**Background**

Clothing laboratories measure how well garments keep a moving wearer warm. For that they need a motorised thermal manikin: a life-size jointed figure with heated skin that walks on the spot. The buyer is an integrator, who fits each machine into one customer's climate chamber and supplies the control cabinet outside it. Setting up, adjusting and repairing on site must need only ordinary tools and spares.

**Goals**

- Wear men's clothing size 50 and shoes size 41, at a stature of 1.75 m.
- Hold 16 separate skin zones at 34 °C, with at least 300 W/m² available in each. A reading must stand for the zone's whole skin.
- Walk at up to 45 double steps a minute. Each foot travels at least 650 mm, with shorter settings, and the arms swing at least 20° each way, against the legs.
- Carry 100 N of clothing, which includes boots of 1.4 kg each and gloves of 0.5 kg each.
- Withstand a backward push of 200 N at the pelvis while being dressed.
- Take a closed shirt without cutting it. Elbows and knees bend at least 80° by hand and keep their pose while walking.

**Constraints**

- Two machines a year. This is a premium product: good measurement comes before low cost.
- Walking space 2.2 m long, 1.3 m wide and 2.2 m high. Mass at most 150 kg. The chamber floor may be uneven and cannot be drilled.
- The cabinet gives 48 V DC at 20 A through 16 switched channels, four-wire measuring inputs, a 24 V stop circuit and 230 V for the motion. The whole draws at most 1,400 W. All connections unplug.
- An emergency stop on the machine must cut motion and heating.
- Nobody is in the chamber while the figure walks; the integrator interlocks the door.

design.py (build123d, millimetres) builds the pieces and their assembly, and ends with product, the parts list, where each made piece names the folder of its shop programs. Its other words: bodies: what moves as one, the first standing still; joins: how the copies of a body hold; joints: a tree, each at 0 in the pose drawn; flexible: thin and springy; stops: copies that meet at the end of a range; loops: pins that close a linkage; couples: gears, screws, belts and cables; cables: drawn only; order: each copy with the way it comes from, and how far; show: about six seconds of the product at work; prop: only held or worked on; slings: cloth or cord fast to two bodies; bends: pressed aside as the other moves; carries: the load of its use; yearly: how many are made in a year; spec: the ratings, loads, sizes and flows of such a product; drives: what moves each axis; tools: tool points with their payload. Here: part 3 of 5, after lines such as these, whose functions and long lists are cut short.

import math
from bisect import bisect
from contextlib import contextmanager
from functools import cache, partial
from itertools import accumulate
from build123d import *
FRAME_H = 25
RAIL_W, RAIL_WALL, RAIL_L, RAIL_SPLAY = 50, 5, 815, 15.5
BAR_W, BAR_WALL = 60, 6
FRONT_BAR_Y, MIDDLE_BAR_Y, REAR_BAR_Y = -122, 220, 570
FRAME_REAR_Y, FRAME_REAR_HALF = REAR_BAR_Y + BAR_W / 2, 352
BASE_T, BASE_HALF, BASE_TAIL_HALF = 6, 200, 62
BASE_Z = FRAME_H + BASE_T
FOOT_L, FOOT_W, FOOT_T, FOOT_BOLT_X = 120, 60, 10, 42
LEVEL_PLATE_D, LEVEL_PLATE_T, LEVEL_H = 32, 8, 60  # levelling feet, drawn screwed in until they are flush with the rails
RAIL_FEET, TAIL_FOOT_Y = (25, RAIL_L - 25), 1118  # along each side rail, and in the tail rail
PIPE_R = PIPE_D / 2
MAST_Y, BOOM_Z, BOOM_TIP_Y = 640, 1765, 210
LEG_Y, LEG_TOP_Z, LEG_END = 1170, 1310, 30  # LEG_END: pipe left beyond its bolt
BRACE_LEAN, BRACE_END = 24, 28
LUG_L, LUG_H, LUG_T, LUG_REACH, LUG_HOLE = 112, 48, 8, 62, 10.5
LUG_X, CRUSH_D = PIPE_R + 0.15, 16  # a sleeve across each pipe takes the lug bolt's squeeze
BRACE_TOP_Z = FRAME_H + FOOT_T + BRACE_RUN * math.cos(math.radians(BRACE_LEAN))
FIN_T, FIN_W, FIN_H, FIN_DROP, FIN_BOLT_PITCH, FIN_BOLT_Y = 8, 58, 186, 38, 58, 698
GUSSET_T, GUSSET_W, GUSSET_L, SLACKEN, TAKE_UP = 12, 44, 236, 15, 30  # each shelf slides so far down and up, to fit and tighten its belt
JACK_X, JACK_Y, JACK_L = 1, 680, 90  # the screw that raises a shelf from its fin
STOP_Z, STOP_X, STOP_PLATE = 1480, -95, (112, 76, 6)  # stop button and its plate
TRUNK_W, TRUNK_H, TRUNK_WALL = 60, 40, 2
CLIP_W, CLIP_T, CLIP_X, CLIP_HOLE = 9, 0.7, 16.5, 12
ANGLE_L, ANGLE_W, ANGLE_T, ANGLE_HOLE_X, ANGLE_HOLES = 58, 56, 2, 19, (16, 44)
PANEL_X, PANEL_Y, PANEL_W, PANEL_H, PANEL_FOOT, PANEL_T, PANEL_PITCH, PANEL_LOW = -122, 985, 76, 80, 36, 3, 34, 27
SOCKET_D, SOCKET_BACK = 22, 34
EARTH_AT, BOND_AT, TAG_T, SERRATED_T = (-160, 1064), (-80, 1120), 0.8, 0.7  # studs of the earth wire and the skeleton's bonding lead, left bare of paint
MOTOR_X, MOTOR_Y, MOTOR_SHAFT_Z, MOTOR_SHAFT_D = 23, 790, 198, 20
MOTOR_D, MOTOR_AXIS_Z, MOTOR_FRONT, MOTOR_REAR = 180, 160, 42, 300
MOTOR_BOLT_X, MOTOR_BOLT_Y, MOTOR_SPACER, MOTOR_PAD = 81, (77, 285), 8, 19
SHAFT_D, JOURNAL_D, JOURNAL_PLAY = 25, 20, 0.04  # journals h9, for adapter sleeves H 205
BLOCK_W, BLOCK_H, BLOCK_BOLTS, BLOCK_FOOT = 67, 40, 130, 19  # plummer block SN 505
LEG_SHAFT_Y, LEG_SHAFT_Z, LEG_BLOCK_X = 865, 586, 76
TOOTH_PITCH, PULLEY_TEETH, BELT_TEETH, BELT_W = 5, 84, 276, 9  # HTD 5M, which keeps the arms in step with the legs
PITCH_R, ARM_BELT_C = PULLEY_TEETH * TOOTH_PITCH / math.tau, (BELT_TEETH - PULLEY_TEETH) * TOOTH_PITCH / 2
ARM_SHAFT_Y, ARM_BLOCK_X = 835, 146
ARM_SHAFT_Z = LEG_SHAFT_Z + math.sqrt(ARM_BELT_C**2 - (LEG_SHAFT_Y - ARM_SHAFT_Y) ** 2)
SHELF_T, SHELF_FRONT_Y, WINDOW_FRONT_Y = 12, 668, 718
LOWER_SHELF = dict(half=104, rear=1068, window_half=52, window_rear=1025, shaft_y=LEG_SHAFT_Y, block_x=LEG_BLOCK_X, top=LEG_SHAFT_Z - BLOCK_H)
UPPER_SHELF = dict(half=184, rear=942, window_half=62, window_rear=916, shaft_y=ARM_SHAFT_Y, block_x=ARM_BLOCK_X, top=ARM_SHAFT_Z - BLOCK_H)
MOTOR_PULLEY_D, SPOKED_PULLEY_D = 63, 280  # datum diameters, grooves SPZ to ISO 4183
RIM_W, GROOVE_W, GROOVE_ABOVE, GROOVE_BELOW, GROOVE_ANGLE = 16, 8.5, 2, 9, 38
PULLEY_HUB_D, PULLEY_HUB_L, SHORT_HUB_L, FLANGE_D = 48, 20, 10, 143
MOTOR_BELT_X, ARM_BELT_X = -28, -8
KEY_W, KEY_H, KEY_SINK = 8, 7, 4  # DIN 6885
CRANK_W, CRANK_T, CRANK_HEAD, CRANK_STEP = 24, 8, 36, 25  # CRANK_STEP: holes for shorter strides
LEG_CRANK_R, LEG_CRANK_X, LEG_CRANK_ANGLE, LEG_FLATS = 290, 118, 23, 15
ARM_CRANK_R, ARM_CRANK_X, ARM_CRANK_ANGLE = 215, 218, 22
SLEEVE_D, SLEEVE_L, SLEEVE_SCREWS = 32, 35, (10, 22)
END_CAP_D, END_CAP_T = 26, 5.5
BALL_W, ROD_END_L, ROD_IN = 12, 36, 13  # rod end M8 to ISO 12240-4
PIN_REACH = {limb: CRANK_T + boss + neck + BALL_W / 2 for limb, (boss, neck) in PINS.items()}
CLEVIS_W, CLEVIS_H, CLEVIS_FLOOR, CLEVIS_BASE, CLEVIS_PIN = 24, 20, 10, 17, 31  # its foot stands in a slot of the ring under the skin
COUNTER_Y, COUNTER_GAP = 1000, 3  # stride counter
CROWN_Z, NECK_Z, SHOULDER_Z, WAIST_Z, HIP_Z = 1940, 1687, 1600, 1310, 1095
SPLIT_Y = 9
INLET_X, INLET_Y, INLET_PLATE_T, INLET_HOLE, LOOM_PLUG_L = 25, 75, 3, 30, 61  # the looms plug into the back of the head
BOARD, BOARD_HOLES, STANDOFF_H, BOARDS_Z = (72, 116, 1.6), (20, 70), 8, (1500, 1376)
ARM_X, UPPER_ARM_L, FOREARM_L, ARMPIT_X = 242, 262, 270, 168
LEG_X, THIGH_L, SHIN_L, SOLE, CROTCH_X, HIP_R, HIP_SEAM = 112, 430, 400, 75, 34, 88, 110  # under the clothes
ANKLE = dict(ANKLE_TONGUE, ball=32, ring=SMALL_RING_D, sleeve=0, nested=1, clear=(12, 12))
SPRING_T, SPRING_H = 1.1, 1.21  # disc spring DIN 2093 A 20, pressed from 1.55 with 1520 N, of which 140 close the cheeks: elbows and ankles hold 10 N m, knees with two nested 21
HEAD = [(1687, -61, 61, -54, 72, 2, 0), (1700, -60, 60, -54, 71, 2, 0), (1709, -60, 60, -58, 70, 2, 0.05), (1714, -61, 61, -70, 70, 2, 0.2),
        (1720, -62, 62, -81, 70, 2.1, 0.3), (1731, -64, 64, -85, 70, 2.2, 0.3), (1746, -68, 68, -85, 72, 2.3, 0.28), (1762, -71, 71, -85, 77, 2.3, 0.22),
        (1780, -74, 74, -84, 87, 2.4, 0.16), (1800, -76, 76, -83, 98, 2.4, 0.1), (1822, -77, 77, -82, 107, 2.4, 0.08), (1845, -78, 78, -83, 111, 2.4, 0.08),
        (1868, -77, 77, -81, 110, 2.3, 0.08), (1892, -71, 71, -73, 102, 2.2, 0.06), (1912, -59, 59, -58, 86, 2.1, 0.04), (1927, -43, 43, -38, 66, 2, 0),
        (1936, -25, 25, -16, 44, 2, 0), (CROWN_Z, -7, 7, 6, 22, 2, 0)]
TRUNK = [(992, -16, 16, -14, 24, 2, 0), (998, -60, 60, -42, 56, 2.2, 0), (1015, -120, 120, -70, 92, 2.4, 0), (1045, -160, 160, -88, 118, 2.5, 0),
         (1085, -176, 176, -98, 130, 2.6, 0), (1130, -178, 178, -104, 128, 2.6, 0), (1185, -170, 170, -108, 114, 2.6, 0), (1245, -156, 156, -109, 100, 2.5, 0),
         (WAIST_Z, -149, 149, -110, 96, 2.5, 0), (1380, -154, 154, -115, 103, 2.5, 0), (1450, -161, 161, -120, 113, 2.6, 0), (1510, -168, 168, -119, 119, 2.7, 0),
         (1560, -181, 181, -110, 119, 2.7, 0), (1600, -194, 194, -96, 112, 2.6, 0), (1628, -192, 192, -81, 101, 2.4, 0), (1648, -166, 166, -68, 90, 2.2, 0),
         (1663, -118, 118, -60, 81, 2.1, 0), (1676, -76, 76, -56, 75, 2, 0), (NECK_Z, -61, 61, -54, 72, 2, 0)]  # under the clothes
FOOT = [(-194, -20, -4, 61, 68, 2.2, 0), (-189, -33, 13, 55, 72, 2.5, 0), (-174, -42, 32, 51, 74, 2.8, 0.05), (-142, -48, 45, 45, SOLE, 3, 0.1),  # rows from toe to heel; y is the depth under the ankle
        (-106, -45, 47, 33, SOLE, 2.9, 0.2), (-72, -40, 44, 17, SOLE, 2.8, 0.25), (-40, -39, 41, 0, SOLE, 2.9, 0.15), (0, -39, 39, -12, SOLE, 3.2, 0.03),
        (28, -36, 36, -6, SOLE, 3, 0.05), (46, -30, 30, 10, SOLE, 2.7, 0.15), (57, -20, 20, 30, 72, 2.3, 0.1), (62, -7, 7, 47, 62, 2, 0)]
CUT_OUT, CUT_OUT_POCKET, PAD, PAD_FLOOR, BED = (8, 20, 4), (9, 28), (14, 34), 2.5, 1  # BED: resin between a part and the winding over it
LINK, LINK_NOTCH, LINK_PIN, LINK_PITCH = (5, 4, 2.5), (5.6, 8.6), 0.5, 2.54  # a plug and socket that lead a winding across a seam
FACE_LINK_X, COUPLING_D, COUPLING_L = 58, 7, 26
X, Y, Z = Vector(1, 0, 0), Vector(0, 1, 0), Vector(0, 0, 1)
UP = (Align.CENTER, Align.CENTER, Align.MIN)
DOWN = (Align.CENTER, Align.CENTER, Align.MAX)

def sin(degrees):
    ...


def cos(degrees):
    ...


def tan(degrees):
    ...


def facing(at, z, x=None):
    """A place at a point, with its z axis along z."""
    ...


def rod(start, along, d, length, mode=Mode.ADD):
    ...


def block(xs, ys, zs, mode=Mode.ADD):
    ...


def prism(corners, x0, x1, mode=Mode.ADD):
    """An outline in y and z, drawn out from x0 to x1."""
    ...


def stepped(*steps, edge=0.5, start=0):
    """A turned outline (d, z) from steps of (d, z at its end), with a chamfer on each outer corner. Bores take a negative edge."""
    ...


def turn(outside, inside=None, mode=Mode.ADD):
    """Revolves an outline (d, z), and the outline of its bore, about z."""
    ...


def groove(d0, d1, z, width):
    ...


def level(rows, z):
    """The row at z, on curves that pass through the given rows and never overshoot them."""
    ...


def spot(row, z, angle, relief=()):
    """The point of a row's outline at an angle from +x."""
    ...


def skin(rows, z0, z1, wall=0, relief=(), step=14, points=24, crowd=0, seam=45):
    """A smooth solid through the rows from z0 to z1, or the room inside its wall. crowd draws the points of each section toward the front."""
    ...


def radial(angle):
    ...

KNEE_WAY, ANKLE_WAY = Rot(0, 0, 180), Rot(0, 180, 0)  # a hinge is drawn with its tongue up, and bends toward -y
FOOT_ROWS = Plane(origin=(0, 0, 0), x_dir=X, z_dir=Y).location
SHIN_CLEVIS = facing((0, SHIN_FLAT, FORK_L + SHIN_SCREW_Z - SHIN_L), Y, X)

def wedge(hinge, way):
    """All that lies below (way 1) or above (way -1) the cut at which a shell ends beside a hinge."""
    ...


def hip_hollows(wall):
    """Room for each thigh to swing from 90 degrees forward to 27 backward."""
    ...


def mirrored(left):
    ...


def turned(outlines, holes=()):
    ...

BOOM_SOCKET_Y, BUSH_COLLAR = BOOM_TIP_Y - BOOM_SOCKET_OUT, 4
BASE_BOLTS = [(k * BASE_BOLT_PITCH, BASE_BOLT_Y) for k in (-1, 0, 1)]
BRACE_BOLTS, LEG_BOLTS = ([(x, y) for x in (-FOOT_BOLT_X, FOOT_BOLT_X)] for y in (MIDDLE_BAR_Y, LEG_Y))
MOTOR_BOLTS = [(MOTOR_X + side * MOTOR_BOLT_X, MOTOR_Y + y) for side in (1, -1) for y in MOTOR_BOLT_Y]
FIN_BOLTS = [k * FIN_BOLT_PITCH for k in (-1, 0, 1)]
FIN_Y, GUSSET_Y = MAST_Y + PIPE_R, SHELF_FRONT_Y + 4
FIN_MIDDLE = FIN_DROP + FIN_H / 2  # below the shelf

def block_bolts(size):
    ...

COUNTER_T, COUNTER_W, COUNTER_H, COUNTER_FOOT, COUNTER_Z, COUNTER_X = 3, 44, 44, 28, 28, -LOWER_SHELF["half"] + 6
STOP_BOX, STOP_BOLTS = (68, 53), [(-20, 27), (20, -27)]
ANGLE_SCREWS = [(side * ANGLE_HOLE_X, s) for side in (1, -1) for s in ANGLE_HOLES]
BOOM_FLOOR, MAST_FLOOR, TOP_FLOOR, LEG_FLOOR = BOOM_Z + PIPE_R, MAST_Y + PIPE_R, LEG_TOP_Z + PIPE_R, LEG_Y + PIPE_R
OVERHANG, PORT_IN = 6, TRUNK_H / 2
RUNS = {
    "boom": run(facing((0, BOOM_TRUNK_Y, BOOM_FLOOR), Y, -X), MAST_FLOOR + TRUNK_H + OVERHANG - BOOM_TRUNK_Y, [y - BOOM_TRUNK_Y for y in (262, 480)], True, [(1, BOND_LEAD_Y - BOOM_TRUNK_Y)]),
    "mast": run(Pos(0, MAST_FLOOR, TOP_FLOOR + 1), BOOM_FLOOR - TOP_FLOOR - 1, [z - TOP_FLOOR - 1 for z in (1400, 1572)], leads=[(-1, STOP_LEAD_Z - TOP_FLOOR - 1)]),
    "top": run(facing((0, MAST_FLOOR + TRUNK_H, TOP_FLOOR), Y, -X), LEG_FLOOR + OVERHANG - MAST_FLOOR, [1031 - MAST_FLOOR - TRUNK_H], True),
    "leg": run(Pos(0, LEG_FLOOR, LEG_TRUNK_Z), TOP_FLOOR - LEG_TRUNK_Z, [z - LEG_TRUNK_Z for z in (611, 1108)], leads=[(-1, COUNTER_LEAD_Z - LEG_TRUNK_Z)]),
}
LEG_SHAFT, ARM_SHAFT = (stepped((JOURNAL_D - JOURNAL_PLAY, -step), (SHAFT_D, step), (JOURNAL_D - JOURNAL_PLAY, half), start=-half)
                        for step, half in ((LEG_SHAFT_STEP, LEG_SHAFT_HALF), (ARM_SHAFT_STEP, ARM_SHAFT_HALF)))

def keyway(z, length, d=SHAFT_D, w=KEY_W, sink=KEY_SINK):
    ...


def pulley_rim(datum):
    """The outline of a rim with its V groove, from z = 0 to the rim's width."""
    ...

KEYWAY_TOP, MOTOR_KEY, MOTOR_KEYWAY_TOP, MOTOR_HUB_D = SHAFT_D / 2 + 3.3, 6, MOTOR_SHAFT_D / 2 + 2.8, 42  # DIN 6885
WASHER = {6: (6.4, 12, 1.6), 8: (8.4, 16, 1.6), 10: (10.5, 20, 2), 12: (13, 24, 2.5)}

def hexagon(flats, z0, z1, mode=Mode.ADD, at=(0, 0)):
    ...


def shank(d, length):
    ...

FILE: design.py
@cache
def make_levelling_foot():
    """A plate that stands on z = 0, and its stud, which is turned by the hexagon socket in its top."""
    with BuildPart() as foot:
        turn(stepped((LEVEL_PLATE_D, LEVEL_PLATE_T), (10, LEVEL_H)))
        hexagon(5, LEVEL_H - 5, LEVEL_H, Mode.SUBTRACT)
    return foot.part


@cache
def make_wing_nut():
    with BuildPart() as wing:
        turn([(16, 0), (12.8, 10.4)])
        for side in (1, -1):
            with BuildSketch(Plane.XZ):
                Polygon((side * 5, 3), (side * 7.4, 3.7), (side * 18.5, 12), (side * 10, 18), (side * 5, 10), align=None)
                with Locations((side * 14, 14.8)):
                    Circle(6)
            extrude(amount=1.6, both=True)
        Cylinder(4, 60, mode=Mode.SUBTRACT)
    return wing.part


@cache
def dowel(d, length):
    return turned((stepped((d, length)),))


@cache
def key(w, h, length):
    with BuildPart() as bar:
        with BuildSketch(Plane.YZ):
            SlotOverall(length, w, rotation=90)
        extrude(amount=h)
    return bar.part


@cache
def make_standoff():
    with BuildPart() as post:
        hexagon(5.5, 0, STANDOFF_H)
        shank(3, 6)
        rod((0, 0, STANDOFF_H), -Z, 3, 6, Mode.SUBTRACT)
    return post.part


@cache
def make_disc_spring():
    with BuildPart() as disc:
        turn([(20, 0), (20, SPRING_T), (10.2, SPRING_H)], [(10.2, SPRING_H - SPRING_T)])
    return disc.part


@cache
def circlip(groove_d, t, back, lug, inside):
    """A circlip as it sits in its groove, with its gap toward -y."""
    way, r = -1 if inside else 1, groove_d / 2
    with BuildPart() as ring:
        with BuildSketch():
            rims = sorted([(r, 0), (r + way * 0.8 * back, way * 0.2 * back)], reverse=True)
            for (radius, y), mode in zip(rims, (Mode.ADD, Mode.SUBTRACT)):
                with Locations((0, y)):
                    Circle(radius, mode=mode)
            with Locations([radial(-90 + side * 17) * (r + way * lug / 2) for side in (1, -1)]):
                Circle(lug / 2 - 0.1)
                Circle(1, mode=Mode.SUBTRACT)
            Rectangle(0.16 * groove_d, groove_d, align=(Align.CENTER, Align.MAX), mode=Mode.SUBTRACT)
        extrude(amount=t)
    return ring.part


@cache
def make_rod_end():
    with BuildPart() as eye:
        Cylinder(11, 9, rotation=(90, 0, 0))
        fillet(eye.edges().filter_by(GeomType.CIRCLE), 1.3)
        rod((0, 0, -ROD_END_L), Z, 12.5, ROD_END_L - 12)
        rod((0, 0, -13), Z, 8.6, 4)
        hexagon(14, -ROD_END_L, 5 - ROD_END_L)
        rod((0, 0, -ROD_END_L), Z, 8, 16, Mode.SUBTRACT)
        Sphere(7.97, rotation=(90, 0, 0), mode=Mode.SUBTRACT)
    return eye.part


@cache
def make_rod_end_ball():
    with BuildPart() as ball:
        Sphere(7.94)
        Box(20, 20, BALL_W, mode=Mode.INTERSECT)
        Cylinder(4, 20, mode=Mode.SUBTRACT)
    return ball.part


@cache
def make_clevis_pin():
    """A headed pin with a groove for an E-clip; its head bears on z = 0."""
    with BuildPart() as pin:
        turn(stepped((7.96, 0), (13, 3), start=-CLEVIS_W - 4))
        groove(6, 9, -CLEVIS_W - 0.85, 0.75)
    return pin.part


@cache
def make_e_clip():
    with BuildPart() as clip:
        turn([(12, 0), (12, 0.7)], [(6, 0), (6, 0.7)])
        block((0, 7), (-2.65, 2.65), (0, 1), Mode.SUBTRACT)
    return clip.part


@cache
def make_plummer_block():
    """A split plummer block SN 505 with its bearing's outer ring between locating rings; the shaft lies along x through the origin."""
    foot, half = BLOCK_FOOT - BLOCK_H, BLOCK_W / 2
    with BuildPart() as housing:
        with BuildSketch(Plane.XY.offset(-BLOCK_H)):
            Rectangle(46, 165)
            chamfer(vertices(), 9)
        extrude(amount=BLOCK_FOOT)
        with BuildSketch(Plane.XY):
            Polygon((-half, 0), (half, 0), (half, 25), (29, 29), (23, 29), (21, 36), (16, 36), (15, 34), (-15, 34), (-16, 36), (-21, 36), (-23, 29), (-29, 29), (-half, 25), align=None)
        revolve(axis=Axis.X)
        block((-22, 22), (-37, 37), (foot, -1))
        block((0.5 - half, half - 0.5), (-23, 23), (4 - BLOCK_H, -1))  # the seal bosses run down to the foot
        for end in (1, -1):
            with BuildSketch(Plane.XY.offset(foot)):
                with Locations((0, end * 37)):
                    RectangleRounded(24, 26, 5)
            extrude(amount=17 - foot, taper=3)
            with Locations((0, end * 39, 17)):
                Cylinder(6.5, 6, align=UP)  # cap bolt
        block((-30, 30), (-3, 3), (20, 35))  # rib over the cap
        for x in (-12, 12):
            block((x - 6, x + 6), (-9, 9), (30, 37))
        with BuildSketch(Plane.XY):
            Rectangle(2 * BLOCK_W, BLOCK_BOLTS)
            for core in ((BLOCK_W - 4, 48), (40, 64), (16, 92)):
                Rectangle(*core, mode=Mode.SUBTRACT)
        extrude(amount=0.8, mode=Mode.SUBTRACT)  # the joint of cap and base
        rod((-40, 0, 0), X, JOURNAL_D + 1, 80, Mode.SUBTRACT)
        rod((-7.6, 0, 0), X, 33.4, 15.2, Mode.SUBTRACT)
        rod((7.6, 0, 0), X, 39, 12, Mode.SUBTRACT)  # room for the sleeve's nut
        for side in (1, -1):
            rod((side * (half - 3), 0, 0), X * side, 38, 4, Mode.SUBTRACT)  # felt seal
        with BuildSketch(Plane.XY.offset(-BLOCK_H)):
            with GridLocations(1, BLOCK_BOLTS, 1, 2):
                SlotOverall(17, 14, rotation=90)
        extrude(amount=BLOCK_FOOT, mode=Mode.SUBTRACT)
    return housing.part


@cache
def make_block_bearing():
    """The inner ring of a bearing 1205 K on its slit adapter sleeve H 205, which the nut has drawn tight on the journal."""
    bore = JOURNAL_D - JOURNAL_PLAY
    with BuildPart() as ring:
        turn([(33.2, 0), (33.2, 15), (25, 15), (25, 16), (38, 16), (38, 24), (25, 24), (25, 26)], [(bore, 0), (bore, 26)])
        block((0, 12.6), (-1, 1), (0, 26), Mode.SUBTRACT)
    return ring.part


SPOKED_HUB, SPOKED_HUB_D = (-4, RIM_W + 4), 56
PITCH_LINE, BELT_BACK, TOOTH_H = 0.57, 1.17, 1.94  # HTD 5M


def keyed_hub(z, d):
    """The bore and keyway of a bought pulley, and the M6 hole for its set screw."""
    Cylinder(SHAFT_D / 2, 80, mode=Mode.SUBTRACT)
    block((0, KEYWAY_TOP), (-KEY_W / 2, KEY_W / 2), (-40, 40), Mode.SUBTRACT)
    rod((0, 0, z), X, 6, d / 2 + 1, Mode.SUBTRACT)


@cache
def make_spoked_pulley():
    rim, middle = pulley_rim(SPOKED_PULLEY_D), RIM_W / 2
    inner = SPOKED_PULLEY_D - 30
    with BuildPart() as wheel:
        turn(rim, [(inner + 4, 0), (inner, 3), (inner, RIM_W - 3), (inner + 4, RIM_W)])
        turn(stepped((SPOKED_HUB_D, SPOKED_HUB[1]), start=SPOKED_HUB[0], edge=2))
        for k in range(6):
            way = radial(60 * k + 30)
            for r, wide, thick in ((PULLEY_HUB_D / 2, 11, 6), (inner / 2 + 3, 7, 4.5)):
                with BuildSketch(Plane(origin=way * r + Z * middle, x_dir=Z.cross(way), z_dir=way)):
                    Ellipse(wide, thick)
            loft()
        keyed_hub(middle, SPOKED_HUB_D)
    return wheel.part


@cache
def toothed_pulley(hub_l):
    """A flanged pulley with a dished web, and a groove on +x."""
    r, face = PITCH_R - PITCH_LINE, BELT_W + 2
    flange, half = (RIM_W - face) / 2, 180 / PULLEY_TEETH
    teeth = [radial(2 * half * k + half * share) * (r - depth) + Z * flange for k in range(PULLEY_TEETH) for share, depth in ((-0.68, 0), (-0.45, 2.16), (0.45, 2.16), (0.68, 0))]
    with BuildPart() as wheel:
        turn(stepped((FLANGE_D, flange), (PULLEY_HUB_D, RIM_W - flange), (FLANGE_D, RIM_W), (PULLEY_HUB_D, RIM_W + hub_l)))
        extrude(Face(Wire.make_polygon(teeth)), face, dir=Z)
        turn([(FLANGE_D - 22, RIM_W - 4), (FLANGE_D - 16, RIM_W)], [(FLANGE_D - 30, RIM_W - 4), (PULLEY_HUB_D + 8, RIM_W)], Mode.SUBTRACT)
        keyed_hub(RIM_W + hub_l / 2, PULLEY_HUB_D)
    return wheel.part


@cache
def make_arm_belt():
    """The toothed belt round a pulley at the origin and one on +x."""
    turned_by = LEG_CRANK_ANGLE - math.degrees(math.asin((LEG_SHAFT_Y - ARM_SHAFT_Y) / ARM_BELT_C))
    first = PITCH_R * math.radians(90 - turned_by)

    def along(s, depth):
        """So far clockwise from the top of the first pulley, and so deep under the pitch line."""
        lap, s = divmod(s, BELT_TEETH * TOOTH_PITCH / 2)
        p = X * (min(s, ARM_BELT_C) - ARM_BELT_C / 2) + radial(90 - math.degrees(max(s - ARM_BELT_C, 0) / PITCH_R)) * (PITCH_R - depth)
        return X * (ARM_BELT_C / 2) + p * (-1) ** lap

    teeth = [along(first + k * TOOTH_PITCH + s, PITCH_LINE + h) for k in range(BELT_TEETH) for s, h in ((-1.5, 0), (-0.9, TOOTH_H), (0.9, TOOTH_H), (1.5, 0))]
    with BuildPart() as belt:
        with BuildSketch():
            with Locations((ARM_BELT_C / 2, 0)):
                SlotCenterToCenter(ARM_BELT_C, 2 * (PITCH_R + BELT_BACK))
            Polygon(*((p.X, p.Y) for p in teeth[::-1]), align=None, mode=Mode.SUBTRACT)
        extrude(amount=BELT_W / 2, both=True)
    return belt.part

@cache
def v_belt(d1, d2, centres):
    """An SPZ belt round a pulley at the origin and one on +x."""
    lean = math.degrees(math.asin((d1 - d2) / 2 / centres))
    first, second = radial(90 - lean) * (d1 / 2), radial(90 - lean) * (d2 / 2) + X * centres
    top, bottom = (GROOVE_W / 2 + h * tan(GROOVE_ANGLE / 2) for h in (GROOVE_ABOVE, -6))
    with BuildPart() as belt:
        with BuildLine() as datum:
            Line(first, second)
            ThreePointArc(second, (centres + d2 / 2, 0), (second.X, -second.Y))
            Line((second.X, -second.Y), (first.X, -first.Y))
            ThreePointArc((first.X, -first.Y), (-d1 / 2, 0), first)
        with BuildSketch(Plane(origin=first, x_dir=radial(90 - lean), z_dir=radial(-lean))):
            Polygon((GROOVE_ABOVE, -top), (GROOVE_ABOVE, top), (-6, bottom), (-6, -bottom), align=None)
        sweep(path=datum.wire())
    return belt.part


# The gear motor's origin is the middle of its cross shaft.
MOTOR_DROP, MOTOR_FLOOR, GEAR_HALF = MOTOR_AXIS_Z - MOTOR_SHAFT_Z, BASE_Z + MOTOR_SPACER - MOTOR_SHAFT_Z, 29
SWITCH_PLACE = facing((95.5, 175, MOTOR_FLOOR + 38), (cos(7), 0, sin(7)), Y)
RATING_PLACE = facing((91.8, 175, MOTOR_FLOOR + 71), (cos(7), 0, sin(7)), Y)
MOTOR_GLAND = Vector(-102, 250, MOTOR_FLOOR + 34)
MOTOR_PULLEY_X = MOTOR_BELT_X - MOTOR_X + RIM_W / 2


@cache
def make_gear_motor():
    r, top = MOTOR_D / 2, MOTOR_FLOOR + 92
    with BuildPart() as motor:
        with BuildSketch(Plane.XY.offset(MOTOR_DROP)):
            with Locations((0, MOTOR_FRONT)):
                Rectangle(r, MOTOR_REAR - MOTOR_FRONT, align=Align.MIN)
            fillet(vertices().group_by(Axis.X)[-1], 42)
        revolve(axis=Axis((0, 0, MOTOR_DROP), Y))
        for z, half, y0, y1 in ((MOTOR_FLOOR + 5, 99.5, 100, 266), (top, 89.3, 120, 244)):
            with BuildSketch(Plane.XY.offset(z)):
                with Locations((0, (y0 + y1) / 2)):
                    RectangleRounded(2 * half, y1 - y0, 5)
        loft()
        for x, y in MOTOR_BOLTS:
            with BuildSketch(Plane.XY.offset(MOTOR_FLOOR)):
                with Locations((x - MOTOR_X, y - MOTOR_Y + math.copysign(8, 180 + MOTOR_Y - y))):
                    RectangleRounded(39, 58, 4)
            extrude(amount=MOTOR_PAD)
            rod((x - MOTOR_X, y - MOTOR_Y, MOTOR_FLOOR), Z, 9, MOTOR_PAD, Mode.SUBTRACT)
        with BuildPart(mode=Mode.PRIVATE) as wheel_case:
            Cylinder(47, 2 * GEAR_HALF - 6, rotation=(0, 90, 0))
            fillet(wheel_case.edges().filter_by(GeomType.CIRCLE), 6)
        with BuildPart(mode=Mode.PRIVATE) as worm_case:
            block((-24, 24), (-44, MOTOR_FRONT + 6), (MOTOR_DROP - 30, MOTOR_DROP + 20))
            fillet(worm_case.edges().filter_by(Axis.Y), 15)
            fillet(worm_case.edges().group_by(Axis.Y)[0], 6)
        add([wheel_case.part, worm_case.part])
        rod((0, MOTOR_FRONT - 12, MOTOR_DROP + 14), Y, 82, 20)
        rod((-GEAR_HALF, 0, 0), X, 58, 2 * GEAR_HALF)
        with BuildSketch(Plane.XZ.offset(44 - MOTOR_REAR)):
            with Locations((0, MOTOR_DROP)):
                Circle(r + 1)
                Circle(r - 1, mode=Mode.SUBTRACT)
            with Locations((0, top + 2)):
                Rectangle(2 * MOTOR_D, MOTOR_D, align=(Align.CENTER, Align.MIN), mode=Mode.INTERSECT)
        extrude(amount=-1.2, mode=Mode.SUBTRACT)  # joint of the rear shield
        rod((0, MOTOR_FRONT - 1, MOTOR_DROP - 62), Y, 9, 30, Mode.SUBTRACT)  # drain
        rod((-60, 0, 0), X, MOTOR_SHAFT_D + 0.1, 120, Mode.SUBTRACT)
        for side in (1, -1):
            for a in (14, 28, 42):  # vents
                with BuildSketch(Plane.XZ.offset(-MOTOR_FRONT + 1)):
                    with Locations((side * 70 * sin(a + 6), MOTOR_DROP - 70 * cos(a + 6))):
                        SlotOverall(24, 5.5, rotation=90 + side * (a + 6))
                extrude(amount=-30, mode=Mode.SUBTRACT)
        with Locations(SWITCH_PLACE):
            Box(34, 26, 24, mode=Mode.SUBTRACT)
        with Locations(RATING_PLACE * Pos(0, 0, -0.5)):
            Box(71, 19, 2, align=UP, mode=Mode.SUBTRACT)
        rod(MOTOR_GLAND, X, 16, 32)  # cable gland
    return motor.part


@cache
def make_motor_shaft():
    with BuildPart() as shaft:
        turn([*stepped((MOTOR_SHAFT_D, GEAR_HALF + 0.5), start=MOTOR_PULLEY_X - RIM_W - PULLEY_HUB_L)[:2], (MOTOR_SHAFT_D, GEAR_HALF + 0.5), (42, GEAR_HALF + 0.5), (42, GEAR_HALF + 4), (27, GEAR_HALF + 4), (27, GEAR_HALF + 33), (25, GEAR_HALF + 34)])
        rod((0, 0, GEAR_HALF + 34), -Z, 19, 12, Mode.SUBTRACT)
        for x in (-17.4, 17.4):
            rod((x, 0, GEAR_HALF + 4), Z, 6, 2)  # screws of the flange
            hexagon(2.5, GEAR_HALF + 4.5, GEAR_HALF + 6, Mode.SUBTRACT, (x, 0))
        keyway(MOTOR_PULLEY_X - 19, 28, MOTOR_SHAFT_D, MOTOR_KEY, 3.5)
    return shaft.part


@cache
def make_motor_switch():
    with BuildPart() as rocker:
        Box(34, 26, 12, align=DOWN)
        with BuildSketch(Plane.YZ):
            Polygon((-10, 0), (10, 0), (10, 3), (0, 3.5), (-10, 7), align=None)
        extrude(amount=13, both=True)
    return rocker.part


@cache
def motor_band(width, length, rivets=False):
    """A bright plate that lies on the motor's back; the speed lever is read on the longer one."""
    with BuildPart() as band:
        with BuildSketch(Plane.XZ):
            Circle(MOTOR_D / 2 + 1)
            Circle(MOTOR_D / 2, mode=Mode.SUBTRACT)
            Rectangle(width, MOTOR_D, align=(Align.CENTER, Align.MIN), mode=Mode.INTERSECT)
        extrude(amount=length)
        for side in (1, -1) if rivets else ():
            out = Vector(side * (width / 2 - 5), 0, MOTOR_D / 2).normalized()
            rod(out * (MOTOR_D / 2 + 0.5) - Y * (length / 2), out, 5, 2)
    return band.part


@cache
def make_rating_plate():
    with BuildPart() as tag:
        with BuildSketch(Plane.XY.offset(-0.5)):
            RectangleRounded(70, 18, 4)
        extrude(amount=1)
    return tag.part


@cache
def make_speed_lever():
    with BuildPart() as lever:
        rod((0, 0, 0), Y, 30, 8)
        rod((0, 4, 0), Z, 6, 112)
        with Locations((0, 4, 118)):
            Sphere(9)
    return lever.part


@cache
def make_hose_clip():
    """A worm-drive clip round a pipe at the origin and through the trunking's floor at +y."""

    def loop(grow):
        r, corner = PIPE_R + grow, Vector(14 + grow, PIPE_R + TRUNK_WALL + grow)
        touch = radial(math.degrees(math.atan2(corner.Y, corner.X) - math.acos(r / corner.length))) * r
        left = [Vector(-p.X, p.Y) for p in (corner, touch)]
        return Face(Wire([Edge.make_line(touch, corner), Edge.make_line(corner, left[0]), Edge.make_line(*left), Edge.make_three_point_arc(left[1], (0, -r), touch)]))

    with BuildPart() as clip:
        extrude(loop(CLIP_T), CLIP_W / 2, both=True)
        with Locations(Rot(0, 0, 22) * Pos(0, -PIPE_R - 4.6)):
            Box(16, 9, 12)
            Cylinder(3.6, 30, rotation=(0, 90, 0))
        extrude(loop(0), CLIP_W, both=True, mode=Mode.SUBTRACT)
    return clip.part


@cache
def make_panel_socket():
    """A round multi-pole socket with its back shell; its flange bears on z = 0."""
    with BuildPart() as socket_body:
        turn([(14, -SOCKET_BACK), (SOCKET_D - 3, -26), (SOCKET_D - 3, -12), (SOCKET_D, -12), (SOCKET_D, 0), (28, 0), (28, 3), (SOCKET_D + 1, 3), (SOCKET_D + 1, 14)])
        rod((0, 0, 14), -Z, 18, 9, Mode.SUBTRACT)
        block((-1.5, 1.5), (0, 10), (5, 14), Mode.SUBTRACT)  # keyway
    return socket_body.part


@cache
def make_loom_plug():
    """The plug for a panel socket; its screw sleeve, which stands out of the skull, begins at z = 0."""
    with BuildPart() as plug:
        turn(stepped((27, 39), (20, 53), (15, LOOM_PLUG_L), edge=0.8))
        turn([(SOCKET_D + 1, 0), (SOCKET_D + 1, 10)], [(17.8, 0), (17.8, 10)], Mode.SUBTRACT)
        rod((0, 0, 0), Z, 18, 2, Mode.SUBTRACT)
        block((-1.3, 1.3), (8, 9.8), (2, 10))  # key
    return plug.part


@cache
def thin_nut(bore, flats, high):
    with BuildPart() as ring:
        hexagon(flats, 0, high)
        Cylinder(bore / 2, 3 * high, mode=Mode.SUBTRACT)
    return ring.part


@cache
def make_stride_sensor():
    with BuildPart() as sensor:
        turn([(6, -42), (10.5, -38), (10.5, -32), (12, -32), (12, -1), (10.5, -1), (10.5, 0)])
    return sensor.part


@cache
def make_stop_box():
    side, high = STOP_BOX
    with BuildPart() as box:
        with BuildSketch():
            RectangleRounded(side, side, 5)
        extrude(amount=high)
        fillet(box.edges().group_by(Axis.Z)[-1], 2)
        rod((0, 0, high), Z, 29.5, 11)
        rod((0, 0, high + 11), -Z, 18.3, 8, Mode.SUBTRACT)
        rod((0, -side / 2, 13.5), -Y, 20, 14)  # cable gland
        for x, y in STOP_BOLTS:
            rod((x, y, 0), Z, 4.5, 3, Mode.SUBTRACT)
            rod((x, y, 2.5), Z, 8, high, Mode.SUBTRACT)
    return box.part


@cache
def make_stop_button():
    with BuildPart() as button:
        rod((0, 0, 10), Z, 40, 19)
        fillet(button.edges().group_by(Axis.Z)[-1], 9)
        rod((0, 0, -3), Z, 18, 13)
    return button.part


@cache
def make_cut_out():
    with BuildPart() as switch:
        Box(*CUT_OUT, align=UP)
        fillet(switch.edges().filter_by(Axis.Y).group_by(Axis.Z)[-1], 1.5)
    return switch.part


@cache
def make_air_sensor():
    with BuildPart() as sensor:
        Box(4, 10, 1.5, align=UP)
    return sensor.part


@cache
def seam_contact(way):
    """A two-pole strip beside the seam y = 0: the plug with its pins (1), or the socket (-1)."""
    with BuildPart() as strip:
        block((-LINK[0] / 2, LINK[0] / 2), (0, way * LINK[1]), (0, LINK[2]))
        for x in (-LINK_PITCH / 2, LINK_PITCH / 2):
            if way > 0:
                rod((x, 0, LINK[2] / 2), -Y, LINK_PIN, 3)
            else:
                rod((x, 0, LINK[2] / 2), -Y, LINK_PIN + 0.1, 3.5, Mode.SUBTRACT)
    return strip.part


@cache
def make_lead_coupling():
    """A keyed four-pole plug and socket, mated, that hang in a zone's lead."""
    half = COUPLING_L / 2
    return turned((stepped((4.5, 3 - half), (COUPLING_D, -0.5), (COUPLING_D - 1, 0.5), (COUPLING_D, half - 3), (4.5, half), start=-half, edge=0.3),))


@cache
def make_earth_tag():
    with BuildPart() as tag:
        with BuildSketch():
            Circle(6)
            Rectangle(5, 12, align=(Align.CENTER, Align.MIN))
            Circle(3.2, mode=Mode.SUBTRACT)
        extrude(amount=TAG_T)
        rod((0, 9, 2.2), Y, 4.4, 9)
    return tag.part


@cache
def make_insert():
    return turned(([(6, -8), (6, 0)], [(5, -8), (5, 0)]))


# ======================================================================== Test clothing, bought

CLOTH_T = 1.6
SHIRT = [(1012, -196, 196, -126, 128, 2.6, -0.15), (1090, -195, 195, -126, 138, 2.6, -0.12), (1190, -183, 183, -126, 124, 2.6, -0.06), (1300, -170, 170, -127, 114, 2.6, 0),
         (1400, -166, 166, -130, 118, 2.7, 0), (1460, -167, 167, -133, 122, 2.7, 0), (1510, -175, 175, -133, 128, 2.8, 0), (1560, -187, 187, -122, 128, 2.8, 0),
         (1600, -200, 200, -103, 119, 2.6, 0), (1630, -198, 198, -86, 107, 2.4, 0), (1652, -171, 171, -72, 95, 2.2, 0), (1668, -122, 122, -63, 85, 2.1, 0),
         (1680, -82, 82, -60, 79, 2, 0), (1686, -70, 70, -59, 77, 2, 0)]
SHIRT_FOLDS = [(46, -130, 1250, 16, 40, 120, -4), (78, -125, 1270, 18, 40, 140, 3), (140, -100, 1230, 16, 40, 90, -3), (60, 125, 1230, 18, 40, 130, 3)]
COLLAR_Z, COLLAR_R, ARMHOLE_D = 1711, 78, 64
SLEEVE = [(-198, -60, 54, -60, 60, 2.1, 0), (-150, -67, 42, -61, 61, 2.2, 0), (-110, -78, 34, -62, 62, 2.3, 0), (-50, -135, 21, -70, 76, 2.7, 0), (0, -150, 6, -66, 78, 2.7, 0),
          (24, -150, -6, -57, 70, 2.6, 0), (42, -145, -23, -44, 56, 2.5, 0), (52, -130, -42, -30, 38, 2.3, 0), (58, -104, -60, -12, 17, 2.1, 0)]
SEAT = [(z - 4 * (z < 1050), x0 - 3, x1 + 3, y0 - 3, y1 + 3, n, narrow) for z, x0, x1, y0, y1, n, narrow in TRUNK[:8]]
TROUSER_LEG = [(-870, -46, 47, -69, 83, 2.3, 0), (-822, -58, 64, -78, 78, 2.2, 0), (-775, -76, 82, -88, 78, 2.2, 0), (-735, -66, 86, -76, 78, 2.2, 0), (-680, -68, 84, -78, 78, 2.2, 0),
               (-560, -68, 80, -80, 78, 2.2, 0), (-440, -72, 78, -82, 76, 2.2, 0), (-320, -88, 79, -88, 84, 2.3, 0), (-230, -104, 80, -93, 90, 2.4, 0),
               (-150, -111, 80, -94, 93, 2.6, 0), (-80, -111, 79, -92, 92, 2.7, 0), (-10, -111, 77, -92, 92, 2.9, 0)]
TROUSER_FOLDS = [(0, -85, -800, 60, 60, 10, -6), (50, -62, -762, 40, 50, 11, 6), (0, -78, -732, 50, 60, 12, -5), (45, -62, -690, 35, 50, 13, 6), (0, -78, -640, 45, 50, 14, -5),
                 (40, -68, -560, 30, 50, 22, 5), (0, -82, -480, 40, 50, 16, -5), (30, -85, -330, 16, 50, 90, 4), (0, 78, -450, 60, 50, 14, -6)]
GUSSET_R, GUSSET_BACK, ROD_SLIT, TROUSER_SEAMS, HEM_Z, INSTEP_R, INSTEP_Z = 122, 18, (170, 34), (-55, -524), -856, 56, -872
SHOE = [(-203, -14, 2, 60, 70, 2.2, 0), (-198, -34, 22, 48, 79, 2.8, 0), (-180, -47, 42, 40, 85, 3.2, 0.08), (-142, -53, 54, 33, 89, 3.6, 0.12), (-106, -50, 54, 22, 87, 3.4, 0.2),
        (-72, -45, 49, 7, 80, 3.2, 0.22), (-40, -44, 46, -9, 80, 3.3, 0.15), (0, -45, 45, -18, 85, 3.7, 0.03), (32, -42, 42, -12, 85, 3.5, 0.05),
        (52, -35, 35, 2, 84, 3.2, 0.12), (63, -24, 24, 22, 80, 2.8, 0.1), (68, -10, 10, 40, 72, 2.3, 0)]
LACES, TOE_RIBS, SOLE_EDGE = range(-107, -60, 13), range(-181, -115, 10), 70
CAP = [(1822, -81, 81, -88, 113, 2.4, 0.08), (1845, -82, 82, -88, 117, 2.4, 0.08), (1870, -84, 84, -85, 121, 2.4, 0.08), (1897, -80, 80, -77, 115, 2.4, 0.06),
       (1922, -71, 71, -65, 99, 2.4, 0.04), (1942, -57, 57, -51, 74, 2.3, 0), (1953, -36, 36, -28, 48, 2.2, 0), (1958, -10, 10, 0, 20, 2, 0)]
CAP_EDGE_Z, CAP_TILT, PEAK_L, PEAK_R, PEAK_DROOP = 1848, 9, 60, 105, 17
CAP_PANEL_X, CAP_FRONT_Z, CAP_EYELETS = 52, 1924, [(6, 1893), (58, 1880)]
SEAM_W, SEAM_DEPTH, HEM_W = 1.6, 0.7, 20


def garment(rows, folds=(), closed=(False, False), **how):
    """A wall of cloth through the rows, open or closed at its low and its high end."""
    z0, z1 = rows[0][0], rows[-1][0]
    add(skin(rows, z0, z1, relief=folds, **how))
    add(skin(rows, z0 + (2 * CLOTH_T if closed[0] else -1), z1 - (2 * CLOTH_T if closed[1] else -1), CLOTH_T, folds, **how), mode=Mode.SUBTRACT)


def hem(rows, folds=(), **how):
    """Sinks the stitching of the hem into the low end of a garment."""
    z = rows[0][0] + HEM_W
    with BuildPart() as line:
        block((-250, 250), (-200, 200), (z, z + SEAM_W))
        add(skin(rows, z - 8, z + 8, SEAM_DEPTH, folds, **how), mode=Mode.SUBTRACT)
    add(line.part, mode=Mode.SUBTRACT)


@cache
def make_shirt_body():
    with BuildPart() as room:
        add(skin(SHIRT, SHIRT[0][0] - 1, SHIRT[-1][0] + 1, CLOTH_T, SHIRT_FOLDS, step=12, points=56))
        for side in (1, -1):
            block((side * (ARMPIT_X + 0.1), side * 250), (-200, 200), (1440, NECK_Z), Mode.SUBTRACT)
    with BuildPart() as shirt:
        add(skin(SHIRT, SHIRT[0][0], SHIRT[-1][0], relief=SHIRT_FOLDS, step=12, points=56))
        for side in (1, -1):
            block((side * (ARMPIT_X + CLOTH_T), side * 250), (-200, 200), (1440, NECK_Z), Mode.SUBTRACT)
        add(room.part, mode=Mode.SUBTRACT)
        rod((-200, 0, SHOULDER_Z), X, ARMHOLE_D, 400, Mode.SUBTRACT)
        rod((0, SPLIT_Y, COLLAR_Z), -Y, 2 * COLLAR_R, 150, Mode.SUBTRACT)
        hem(SHIRT, SHIRT_FOLDS, points=56)
    return shirt.part


@cache
def make_left_sleeve():
    with BuildPart() as sleeve:
        garment(SLEEVE, closed=(False, True), step=10)
        block((-200, ARMPIT_X + CLOTH_T - ARM_X), (-100, 100), (-300, 100), Mode.SUBTRACT)
        hem(SLEEVE)
    return sleeve.part


@cache
def make_trouser_seat():
    with BuildPart() as seat:
        garment(SEAT, closed=(True, False), points=40)
        hip_hollows(0)
    return seat.part


@cache
def whole_trouser_leg():
    with BuildPart() as leg:
        garment(TROUSER_LEG, TROUSER_FOLDS, step=8)
        rod((0, 0, INSTEP_Z), -Y, 2 * INSTEP_R, 120, Mode.SUBTRACT)
        rod((CROTCH_X + 1 - LEG_X, GUSSET_BACK, 0), -X, 2 * GUSSET_R, 100, Mode.SUBTRACT)
        with BuildSketch(Plane.XZ):
            with Locations((0, SHIN_CLEVIS.position.Z - THIGH_L - 15)):
                SlotOverall(*ROD_SLIT, rotation=90)
        extrude(amount=-150, mode=Mode.SUBTRACT)  # slit for the push rod
    return leg.part


def trouser_part(low, high):
    with BuildPart() as part:
        add(whole_trouser_leg())
        block((-200, 200), (-200, 200), (low, high), Mode.INTERSECT)
    return part.part


@cache
def make_left_trouser_top():
    return trouser_part(TROUSER_SEAMS[0], 0)


@cache
def make_left_trouser_leg():
    return trouser_part(*TROUSER_SEAMS)


@cache
def make_left_trouser_calf():
    return trouser_part(TROUSER_SEAMS[1], HEM_Z)


@cache
def make_left_shoe():
    inside = [(z + math.copysign(1, z), x0 - 0.4, x1 + 0.4, y0 - 0.4, y1 + 0.1, n, narrow) for z, x0, x1, y0, y1, n, narrow in FOOT]
    with BuildPart() as grooves:
        for z in TOE_RIBS:
            block((-80, 80), (0, SOLE_EDGE - 4), (z, z + 2 * SEAM_W))
        block((-80, 80), (SOLE_EDGE, SOLE_EDGE + SEAM_W), (SHOE[0][0] - 1, SHOE[-1][0] + 1))
        with BuildSketch(Plane.XY.offset(SHOE[0][0] - 1)):
            with Locations((-6, SOLE_EDGE - 9)):
                SlotOverall(62, 11)
        extrude(amount=18)  # window in the toe cap
        add(skin(SHOE, SHOE[0][0] + 2 * SEAM_DEPTH, SHOE[-1][0] - 2 * SEAM_DEPTH, 2 * SEAM_DEPTH, step=10, points=32, seam=-45), mode=Mode.SUBTRACT)
    with BuildPart() as upper:
        add(skin(SHOE, SHOE[0][0], SHOE[-1][0], step=10, points=32, seam=-45))
        add(grooves.part, mode=Mode.SUBTRACT)
        for z in LACES:
            row = level(SHOE, z)
            arch = Edge.make_spline([spot(row, z, a) for a in range(-120, -59, 15)])
            add(Solid.sweep(Face(Wire.make_circle(2.4, Plane(origin=arch @ 0, z_dir=arch % 0))), arch))
        add(skin(inside, inside[0][0], inside[-1][0], step=9, points=32, seam=-45), mode=Mode.SUBTRACT)
    with BuildPart() as shoe:
        add(FOOT_ROWS * upper.part)
        add(ANKLE_WAY * wedge(ANKLE, 1), mode=Mode.SUBTRACT)
    return shoe.part


@cache
def make_cap():
    brow = Vector(0, CAP[1][3], CAP_EDGE_Z - CAP[1][3] * tan(CAP_TILT) + 3)
    with BuildPart() as peak:
        with BuildSketch(Plane(origin=brow, x_dir=X, z_dir=(0, -cos(PEAK_DROOP), -sin(PEAK_DROOP)))):
            with Locations((0, -PEAK_R)):
                Circle(PEAK_R + 3)
                Circle(PEAK_R, mode=Mode.SUBTRACT)
        extrude(amount=PEAK_L + 20, both=True)
        with BuildSketch(Plane.XY.offset(brow.Z - 70)):
            with Locations((0, brow.Y - PEAK_L)):
                RectangleRounded(2 * CAP[1][2] - 6, PEAK_L + 120, 62, align=(Align.CENTER, Align.MIN))
        extrude(amount=110, mode=Mode.INTERSECT)
    with BuildPart() as seams:
        for x in (-CAP_PANEL_X, CAP_PANEL_X):
            block((x - SEAM_W / 2, x + SEAM_W / 2), (-150, 150), (CAP[0][0] + 1, 2000))
        block((-CAP_PANEL_X, CAP_PANEL_X), (-150, 0), (CAP_FRONT_Z, CAP_FRONT_Z + SEAM_W))
        prism([(-150, CAP_FRONT_Z), (0, CAP_FRONT_Z), (0, CAP[0][0] + 1), (150, CAP[0][0] + 1), (150, 2000), (-150, 2000)], -SEAM_W / 2, SEAM_W / 2)
        add(skin(CAP, CAP[0][0], CAP[-1][0] - SEAM_DEPTH, SEAM_DEPTH, step=8, points=32), mode=Mode.SUBTRACT)
    with BuildPart() as cap:
        add(skin(CAP, CAP[0][0], CAP[-1][0], step=8, points=32))
        add(seams.part, mode=Mode.SUBTRACT)
        for y, z in CAP_EYELETS:
            rod((-100, y, z), X, 5, 200, Mode.SUBTRACT)
        split(bisect_by=Plane((0, 0, CAP_EDGE_Z), z_dir=(0, sin(CAP_TILT), cos(CAP_TILT))))
        add(peak.part)
        add(skin(HEAD, CAP[0][0] - 30, CROWN_Z, -0.1, step=6, points=32), mode=Mode.SUBTRACT)
    return cap.part


@cache
def make_right_sleeve():
    return mirrored(make_left_sleeve())


@cache
def make_right_trouser_top():
    return mirrored(make_left_trouser_top())


@cache
def make_right_trouser_leg():
    return mirrored(make_left_trouser_leg())


@cache
def make_right_trouser_calf():
    return mirrored(make_left_trouser_calf())


@cache
def make_right_shoe():
    return mirrored(make_left_shoe())


# ======================================================================== Where each copy sits, and the order in which it is fitted

STAND = "stand"
places, bodies, joins, order, joints, stops, loops, slings, bends = {}, {STAND: []}, [], [], [], [], [], [], []
benches = [order]


def xyz(v):
    return [round(c, 3) for c in Vector(v)]


def point(frame, *p):
    return xyz((frame * Pos(*p)).position)


def way(frame, v):
    return xyz((frame * Pos(v)).position - frame.position)


def step(names, frame, moves, **how):
    """One step of the order. The moves lead from the place outward, in the frame's directions."""
    if len(moves) == 1:
        how.update({"from": way(frame, moves[0].normalized()), "travel": round(moves[0].length, 1)})
    elif moves:
        how["path"] = [way(frame, m) for m in moves]
    benches[-1].append({"put": names, **how})


def place(piece, body, at, join=()):
    places.setdefault(piece, []).append(at)
    name = f"{piece}-{len(places[piece])}"
    bodies.setdefault(body, []).append(name)
    joins.extend([name, other, how] for other, how in join)
    return name


def fit(piece, body, at, *moves, join=(), **how):
    """Fits one copy; the moves are given in its own directions."""
    name = place(piece, body, at, join)
    step([name], at, moves, **how)
    return name


def fasten(piece, body, frame, spots, travel=45, join=()):
    """Fits screws, nuts or washers at (point, way out), each along its own axis."""
    return [fit(piece, body, frame * facing(at, out), Z * travel, join=join) for at, out in spots]


@contextmanager
def aside(name, frame, *moves, **how):
    """What is fitted within is built on the bench, and then put in as one."""
    benches.append([])
    yield
    steps = benches.pop()
    order.append({"group": name, "steps": steps})
    step(["@" + name], frame, moves, **how)


def hinge(name, on, moves, at, **more):
    joints.append({"name": name, "type": "hinge", "on": on, "moves": moves, "at": xyz(at), "axis": [1, 0, 0], **more})


HERE = Location()
ALONG_X = facing((0, 0, 0), X, Z)  # a turned piece that lies across the machine
ON_EDGE = facing((0, 0, 0), X, Y)  # a plate that stands fore and aft
SIDE_NAMES = {1: "left", -1: "right"}
STRAIGHT = {f"{label} {name}": 0 for label in SIDE_NAMES.values() for name in ("elbow", "knee")}  # their friction discs hold them so while the figure walks


def fit_frame():
    def upside_down(x, y, along):
        return facing((x, y, FRAME_H), -Z, along)

    start = FRAME_REAR_HALF - RAIL_W / 2 / cos(RAIL_SPLAY)
    left = fit("Left rail", STAND, upside_down(start, FRAME_REAR_Y, radial(RAIL_SPLAY - 90)))
    bars = [fit(piece, STAND, upside_down(0, y, X), -Z * 60, join=[(left, "weld")]) for piece, y in (("Front bar", FRONT_BAR_Y), ("Middle bar", MIDDLE_BAR_Y), ("Rear bar", REAR_BAR_Y))]
    right = fit("Right rail", STAND, upside_down(-start, FRAME_REAR_Y, radial(-RAIL_SPLAY - 90)), -Z * 60, join=[(bar, "weld") for bar in bars])
    feet = [(0, TAIL_FOOT_Y, BASE_Z)]
    for rail, side in ((left, 1), (right, -1)):
        spots = [(side * (start + s * sin(RAIL_SPLAY)), FRAME_REAR_Y - s * cos(RAIL_SPLAY)) for s in RAIL_FEET]
        fasten("Frame nut M10", STAND, HERE, [((x, y, FRAME_H - RAIL_WALL), -Z) for x, y in spots], join=[(rail, "weld")])
        feet += [(x, y, FRAME_H) for x, y in spots]
    for bar, bolts in ((bars[1], BRACE_BOLTS), (bars[2], BASE_BOLTS)):
        fasten("Frame nut M10", STAND, HERE, [((x, y, FRAME_H - BAR_WALL), -Z) for x, y in bolts], join=[(bar, "weld")])
    with aside("base", HERE, Z * 80):
        base = fit("Base plate", STAND, Pos(0, MAST_Y, FRAME_H))
        for piece, bolts in (("Frame nut M10", LEG_BOLTS), ("Frame nut M8", MOTOR_BOLTS)):
            fasten(piece, STAND, HERE, [((x, y, FRAME_H), -Z) for x, y in bolts], join=[(base, "weld")])
        for piece, x in (("Base rail", BASE_HALF - RAIL_W / 2), ("Base rail", RAIL_W / 2 - BASE_HALF), ("Tail rail", 0)):
            fit(piece, STAND, upside_down(x, FRAME_REAR_Y + 1, Y), Z * 60, join=[(base, "weld")])
        fasten("Frame nut M10", STAND, HERE, [((0, TAIL_FOOT_Y, FRAME_H - RAIL_WALL), -Z)], join=[("Tail rail-1", "weld")])
        mast = fit("Mast", STAND, Pos(0, MAST_Y, BASE_Z), Z * 60, join=[(base, "weld")])
        on_mast = [(mast, "weld")]
        for z, reach in ((BRACE_TOP_Z, -Y), (LEG_TOP_Z, Y)):
            for side in (1, -1):
                fit("Lug", STAND, facing((side * LUG_X, MAST_Y, z), X * side, reach), Z * 40, join=on_mast)
        for shelf in (LOWER_SHELF, UPPER_SHELF):
            fit("Fin", STAND, Pos(-FIN_T / 2, FIN_Y, shelf["top"] - SHELF_T - FIN_MIDDLE) * ON_EDGE, X * 60, join=on_mast)
        fit("Stop plate", STAND, facing((-PIPE_R, MAST_Y - STOP_PLATE[2] / 2, STOP_Z), Y, -X), X * 60, join=on_mast)
        boom_socket = fit("Boom socket", STAND, facing((0, BOOM_SOCKET_Y, BOOM_Z), Y, X), -Z * 60, join=on_mast)
    fit("Thermal bush", STAND, facing((0, BOOM_SOCKET_Y - BUSH_COLLAR, BOOM_Z), Y, X), -Z * 120, join=[(boom_socket, "glue")])
    fasten("Base bolt", STAND, HERE, [((x, y, BASE_Z), Z) for x, y in BASE_BOLTS])
    for x, y, top in feet:
        fit("Levelling foot", STAND, Pos(x, y, 0), -Z * 80)
        fit("Levelling nut", STAND, Pos(x, y, top), Z * 60)
    for name, pipe, at, foot, bolt, out in (("brace", "Brace", Rot(-BRACE_LEAN, 0, 0), Pos(0, MIDDLE_BAR_Y, FRAME_H), (MAST_Y - LUG_REACH, BRACE_TOP_Z), -Y),
                                            ("rear leg", "Rear leg", HERE, Pos(0, LEG_Y, BASE_Z), (MAST_Y + LUG_REACH, LEG_TOP_Z), Y)):
        with aside(name, HERE, out * 150):
            sole = fit("Foot plate", STAND, foot * Pos(-FOOT_L / 2, 0, 0))
            tube = fit(pipe, STAND, foot * Pos(0, 0, FOOT_T) * at, Z * 60, join=[(sole, "weld")])
            fasten("Crush sleeve", STAND, HERE, [((-PIPE_R, *bolt), X)], 60, join=[(tube, "weld")])
        fasten("Foot bolt", STAND, foot, [((x, 0, FOOT_T), Z) for x in (-FOOT_BOLT_X, FOOT_BOLT_X)])
        fasten("Lug bolt", STAND, HERE, [((LUG_X + LUG_T, *bolt), X)], 100)
        fasten("Lock nut M10", STAND, HERE, [((-LUG_X - LUG_T, *bolt), -X)])


def fit_shelf(piece, size):
    under, far_face = size["top"] - SHELF_T, -FIN_T / 2 - GUSSET_T
    with aside(piece.lower(), HERE, -X * 300):
        shelf = fit(piece, STAND, Pos(0, size["shaft_y"], under))
        fit("Gusset", STAND, Pos(far_face, GUSSET_Y, under) * ON_EDGE, -Y * 40, join=[(shelf, "weld")])  # 6 mm fillets, which stop short of the jack screw's hole
    for z in (under - FIN_MIDDLE + dz for dz in FIN_BOLTS):
        fasten("Shelf bolt", STAND, HERE, [((FIN_T / 2, FIN_BOLT_Y, z), X)])
        fasten("Washer M8", STAND, HERE, [((far_face, FIN_BOLT_Y, z), -X)])
        fasten("Lock nut M8", STAND, HERE, [((far_face - WASHER[8][2], FIN_BOLT_Y, z), -X)])
    with aside(f"{piece.lower()} jack", HERE, Z * 70):
        fasten("Jack screw", STAND, HERE, [((JACK_X, JACK_Y, under - FIN_DROP + JACK_L), Z)])
        fit("Jack nut", STAND, Pos(JACK_X, JACK_Y, size["top"]), -Z * 70)


def fit_pulley(piece, body, at, key_top, out, screw_z=RIM_W + PULLEY_HUB_L / 2):
    fit(piece, body, at, out)
    fasten("Pulley screw", body, at, [((key_top + 8, 0, screw_z), X)])


def fit_crankshaft(name, size, z, key_piece, key_x):
    body, centre = f"{name} shaft", Pos(0, size["shaft_y"], z)
    axis, key_top = centre * Rot(LEG_CRANK_ANGLE, 0, 0) * ALONG_X, SHAFT_D / 2 - KEY_SINK + KEY_H
    with aside(body, HERE, Z * ((SPOKED_PULLEY_D if name == "leg" else FLANGE_D) / 2 - 10), X * 460):
        shaft = fit(body.capitalize(), body, axis)
        fit(key_piece, body, axis * Pos(SHAFT_D / 2 - KEY_SINK, 0, key_x), X * 30)
        if name == "leg":
            fit_pulley("Spoked pulley", body, axis * Pos(0, 0, MOTOR_BELT_X - RIM_W / 2), key_top, -Z * 130, RIM_W / 2)
        piece, hub_l = ("Toothed pulley", PULLEY_HUB_L) if name == "leg" else ("Arm pulley", SHORT_HUB_L)
        fit_pulley(piece, body, axis * Pos(0, 0, ARM_BELT_X - RIM_W / 2), key_top, Z * 260, RIM_W + hub_l / 2)
        for side in (1, -1):
            x = side * size["block_x"]
            housing = place("Plummer block", STAND, centre * Pos(x, 0, 0))
            ring = place("Block bearing", body, axis * Pos(0, 0, x - 7.5), [(shaft, "clamp")])  # slid on; the sleeve's nut is drawn up with the block's cap off
            step([housing, ring], HERE, [X * side * 130])
    for x, y in block_bolts(size):
        fasten("Washer M12", STAND, centre, [((x, y, BLOCK_FOOT - BLOCK_H), Z)], 70)
        fasten("Block bolt", STAND, centre, [((x, y, BLOCK_FOOT - BLOCK_H + WASHER[12][2]), Z)], 80)
        for piece, drop in (("Washer M12", 0), ("Block nut", WASHER[12][2])):
            fasten(piece, STAND, centre, [((x, y, -BLOCK_H - SHELF_T - drop), -Z)], 30)
    hinge(body, STAND, body, centre.position)


def fit_belt(piece, x, start, end):
    a, b = Vector(x, *start), Vector(x, *end)
    fit(piece, STAND, facing(a, X, b - a), in_place="wound")  # endless: slipped under an unbolted plummer block, and tightened by the shelf's jack screw, the lower first


MOTOR_AT = Pos(MOTOR_X, MOTOR_Y, MOTOR_SHAFT_Z)
MOTOR_BELT_C = math.hypot(LEG_SHAFT_Y - MOTOR_Y, LEG_SHAFT_Z - MOTOR_SHAFT_Z)


def fit_motor():
    fasten("Motor spacer", STAND, HERE, [((x, y, BASE_Z), Z) for x, y in MOTOR_BOLTS])
    axis = MOTOR_AT * ALONG_X
    with aside("motor", HERE, X * 300):
        step([place("Gear motor", STAND, MOTOR_AT), place("Motor shaft", "motor shaft", axis), place("Motor switch", STAND, MOTOR_AT * SWITCH_PLACE),
              place("Rating plate", STAND, MOTOR_AT * RATING_PLACE), place("Motor plate", STAND, MOTOR_AT * Pos(0, MOTOR_REAR - 112, MOTOR_DROP)),
              place("Speed scale", STAND, MOTOR_AT * Pos(0, MOTOR_REAR - 44, MOTOR_DROP)), place("Speed lever", STAND, MOTOR_AT * Pos(0, MOTOR_REAR, MOTOR_DROP) * Rot(0, -13, 0))], HERE, [])
        fit("Motor key", "motor shaft", axis * Pos(MOTOR_SHAFT_D / 2 - 3.5, 0, MOTOR_PULLEY_X - 19), X * 30)
        fit_pulley("Motor pulley", "motor shaft", axis * Pos(0, 0, MOTOR_PULLEY_X) * Rot(180, 0, 0), MOTOR_SHAFT_D / 2 - 3.5 + MOTOR_KEY, Z * 60)
    fasten("Motor screw", STAND, HERE, [((x, y, BASE_Z + MOTOR_SPACER + MOTOR_PAD), Z) for x, y in MOTOR_BOLTS], 42)
    hinge("motor", STAND, "motor shaft", MOTOR_AT.position, after=STRAIGHT)

def fit_crank(limb, side):
    """Fits a crank with its pin, and gives its body and the place of the rod's eye."""
    y, z, x, radius, angle = (LEG_SHAFT_Y, LEG_SHAFT_Z, LEG_CRANK_X, LEG_CRANK_R, LEG_CRANK_ANGLE) if limb == "leg" else (ARM_SHAFT_Y, ARM_SHAFT_Z, ARM_CRANK_X, ARM_CRANK_R, ARM_CRANK_ANGLE)
    at = Pos(0, y, z) * Rot(angle, 0, 0) * facing((side * x, 0, 0), X * side, -Z * side)
    name = f"{SIDE_NAMES[side]} {limb} crank"
    body = "leg shaft" if limb == "leg" else name
    with aside(name, at, Z * 70):
        bar = fit(f"{limb.capitalize()} crank", body, at)
        if limb == "arm":
            sleeve = at * Pos(0, 0, -SLEEVE_L) * Rot(0, 0, 180)
            fit("Crank sleeve", body, sleeve, -Z * 40, join=[(bar, "weld")])
        fit("Leg crank pin" if limb == "leg" else "Crank pin", body, at * Pos(radius, 0, CRANK_T), Z * 30)
        fasten("Crank pin bolt", body, at, [((radius, 0, 0), -Z)])
    if limb == "leg":
        fasten("End cap", body, at, [((0, 0, CRANK_T), Z)])
        fasten("Crank screw", body, at, [((0, 0, CRANK_T + END_CAP_T - 0.14), Z)])
    else:  # set by hand, so that each arm swings against the leg of its side
        screws = fasten("Sleeve screw", body, sleeve, [((JOURNAL_D / 2 + 5.98, 0, s), X) for s in SLEEVE_SCREWS])
        hinge(name, "arm shaft", body, at.position, after=STRAIGHT, holds_by=[screws[0], "Arm shaft-1"])
    return body, at * Pos(radius, 0, PIN_REACH[limb])


def fit_trunking(pipe, level_run, upright, lid_ahead=None):
    """Two runs strapped to a pipe, with the angle that ties them at the corner, and their lids."""
    trunks = {}
    for name in (level_run, upright):
        at = RUNS[name]["place"]
        trunks[name] = fit(f"{name.capitalize()} trunking", STAND, at, Y * 60)
        for z in RUNS[name]["clips"]:
            fit("Hose clip", STAND, at * Pos(0, -PIPE_R, z) * Rot(0, 180 * (name == upright), 0), in_place="threaded", join=[(pipe, "clamp")])
        fasten("Lead grommet", STAND, at, RUNS[name]["leads"], 12, join=[(trunks[name], "snap")])
    level_at = RUNS[level_run]["place"]
    fasten("Loom grommet", STAND, level_at, [((0, TRUNK_WALL, RUNS[level_run]["corner"] + PORT_IN), Y)], join=[(trunks[level_run], "snap")])
    if lid_ahead:
        fit("Loom grommet", STAND, level_at * Pos(0, PORT_IN, 0), Z * 12, Y * 50, join=[(lid_ahead, "snap")])
    fit("Corner angle", STAND, RUNS[upright]["place"] * Pos(0, 0, RUNS[upright]["length"]) * Rot(0, 180, 0), -X * 80)
    for name in trunks:
        fasten("Angle screw", STAND, RUNS[name]["place"], [((x, TRUNK_WALL, RUNS[name]["corner"] - s), Y) for x, s in ANGLE_SCREWS], 50)
        fasten("Dome nut", STAND, RUNS[name]["place"], [((x, -ANGLE_T, RUNS[name]["corner"] - s), -Y) for x, s in ANGLE_SCREWS], 6)
    for name, trunk in trunks.items():
        fit(f"{name.capitalize()} lid", STAND, RUNS[name]["place"], Y * 40, join=[(trunk, "snap")])


PANEL_AT = Pos(PANEL_X, PANEL_Y, BASE_Z) * Rot(0, 0, 180)
STUDS = {"earth": Pos(*EARTH_AT, BASE_Z) * Rot(0, 0, 180), "bond": Pos(*BOND_AT, BASE_Z)}
AIR_SENSOR_AT = Pos(0, 375, BOOM_FLOOR + TRUNK_H)
COUNTER_AT = Pos(COUNTER_X, COUNTER_Y, LOWER_SHELF["top"]) * Rot(0, 0, 90)
COUNTER_FACE = COUNTER_X + LEG_CRANK_X - COUNTER_GAP
STOP_AT = facing((STOP_X, MAST_Y - STOP_PLATE[2] / 2, STOP_Z), -Y, X)


def fit_stud(name):
    for piece, rise in (("Serrated washer", 0), ("Earth tag", SERRATED_T), ("Bracket bolt", SERRATED_T + TAG_T)):
        fit(piece, STAND, STUDS[name] * Pos(0, 0, rise), Z * 20)
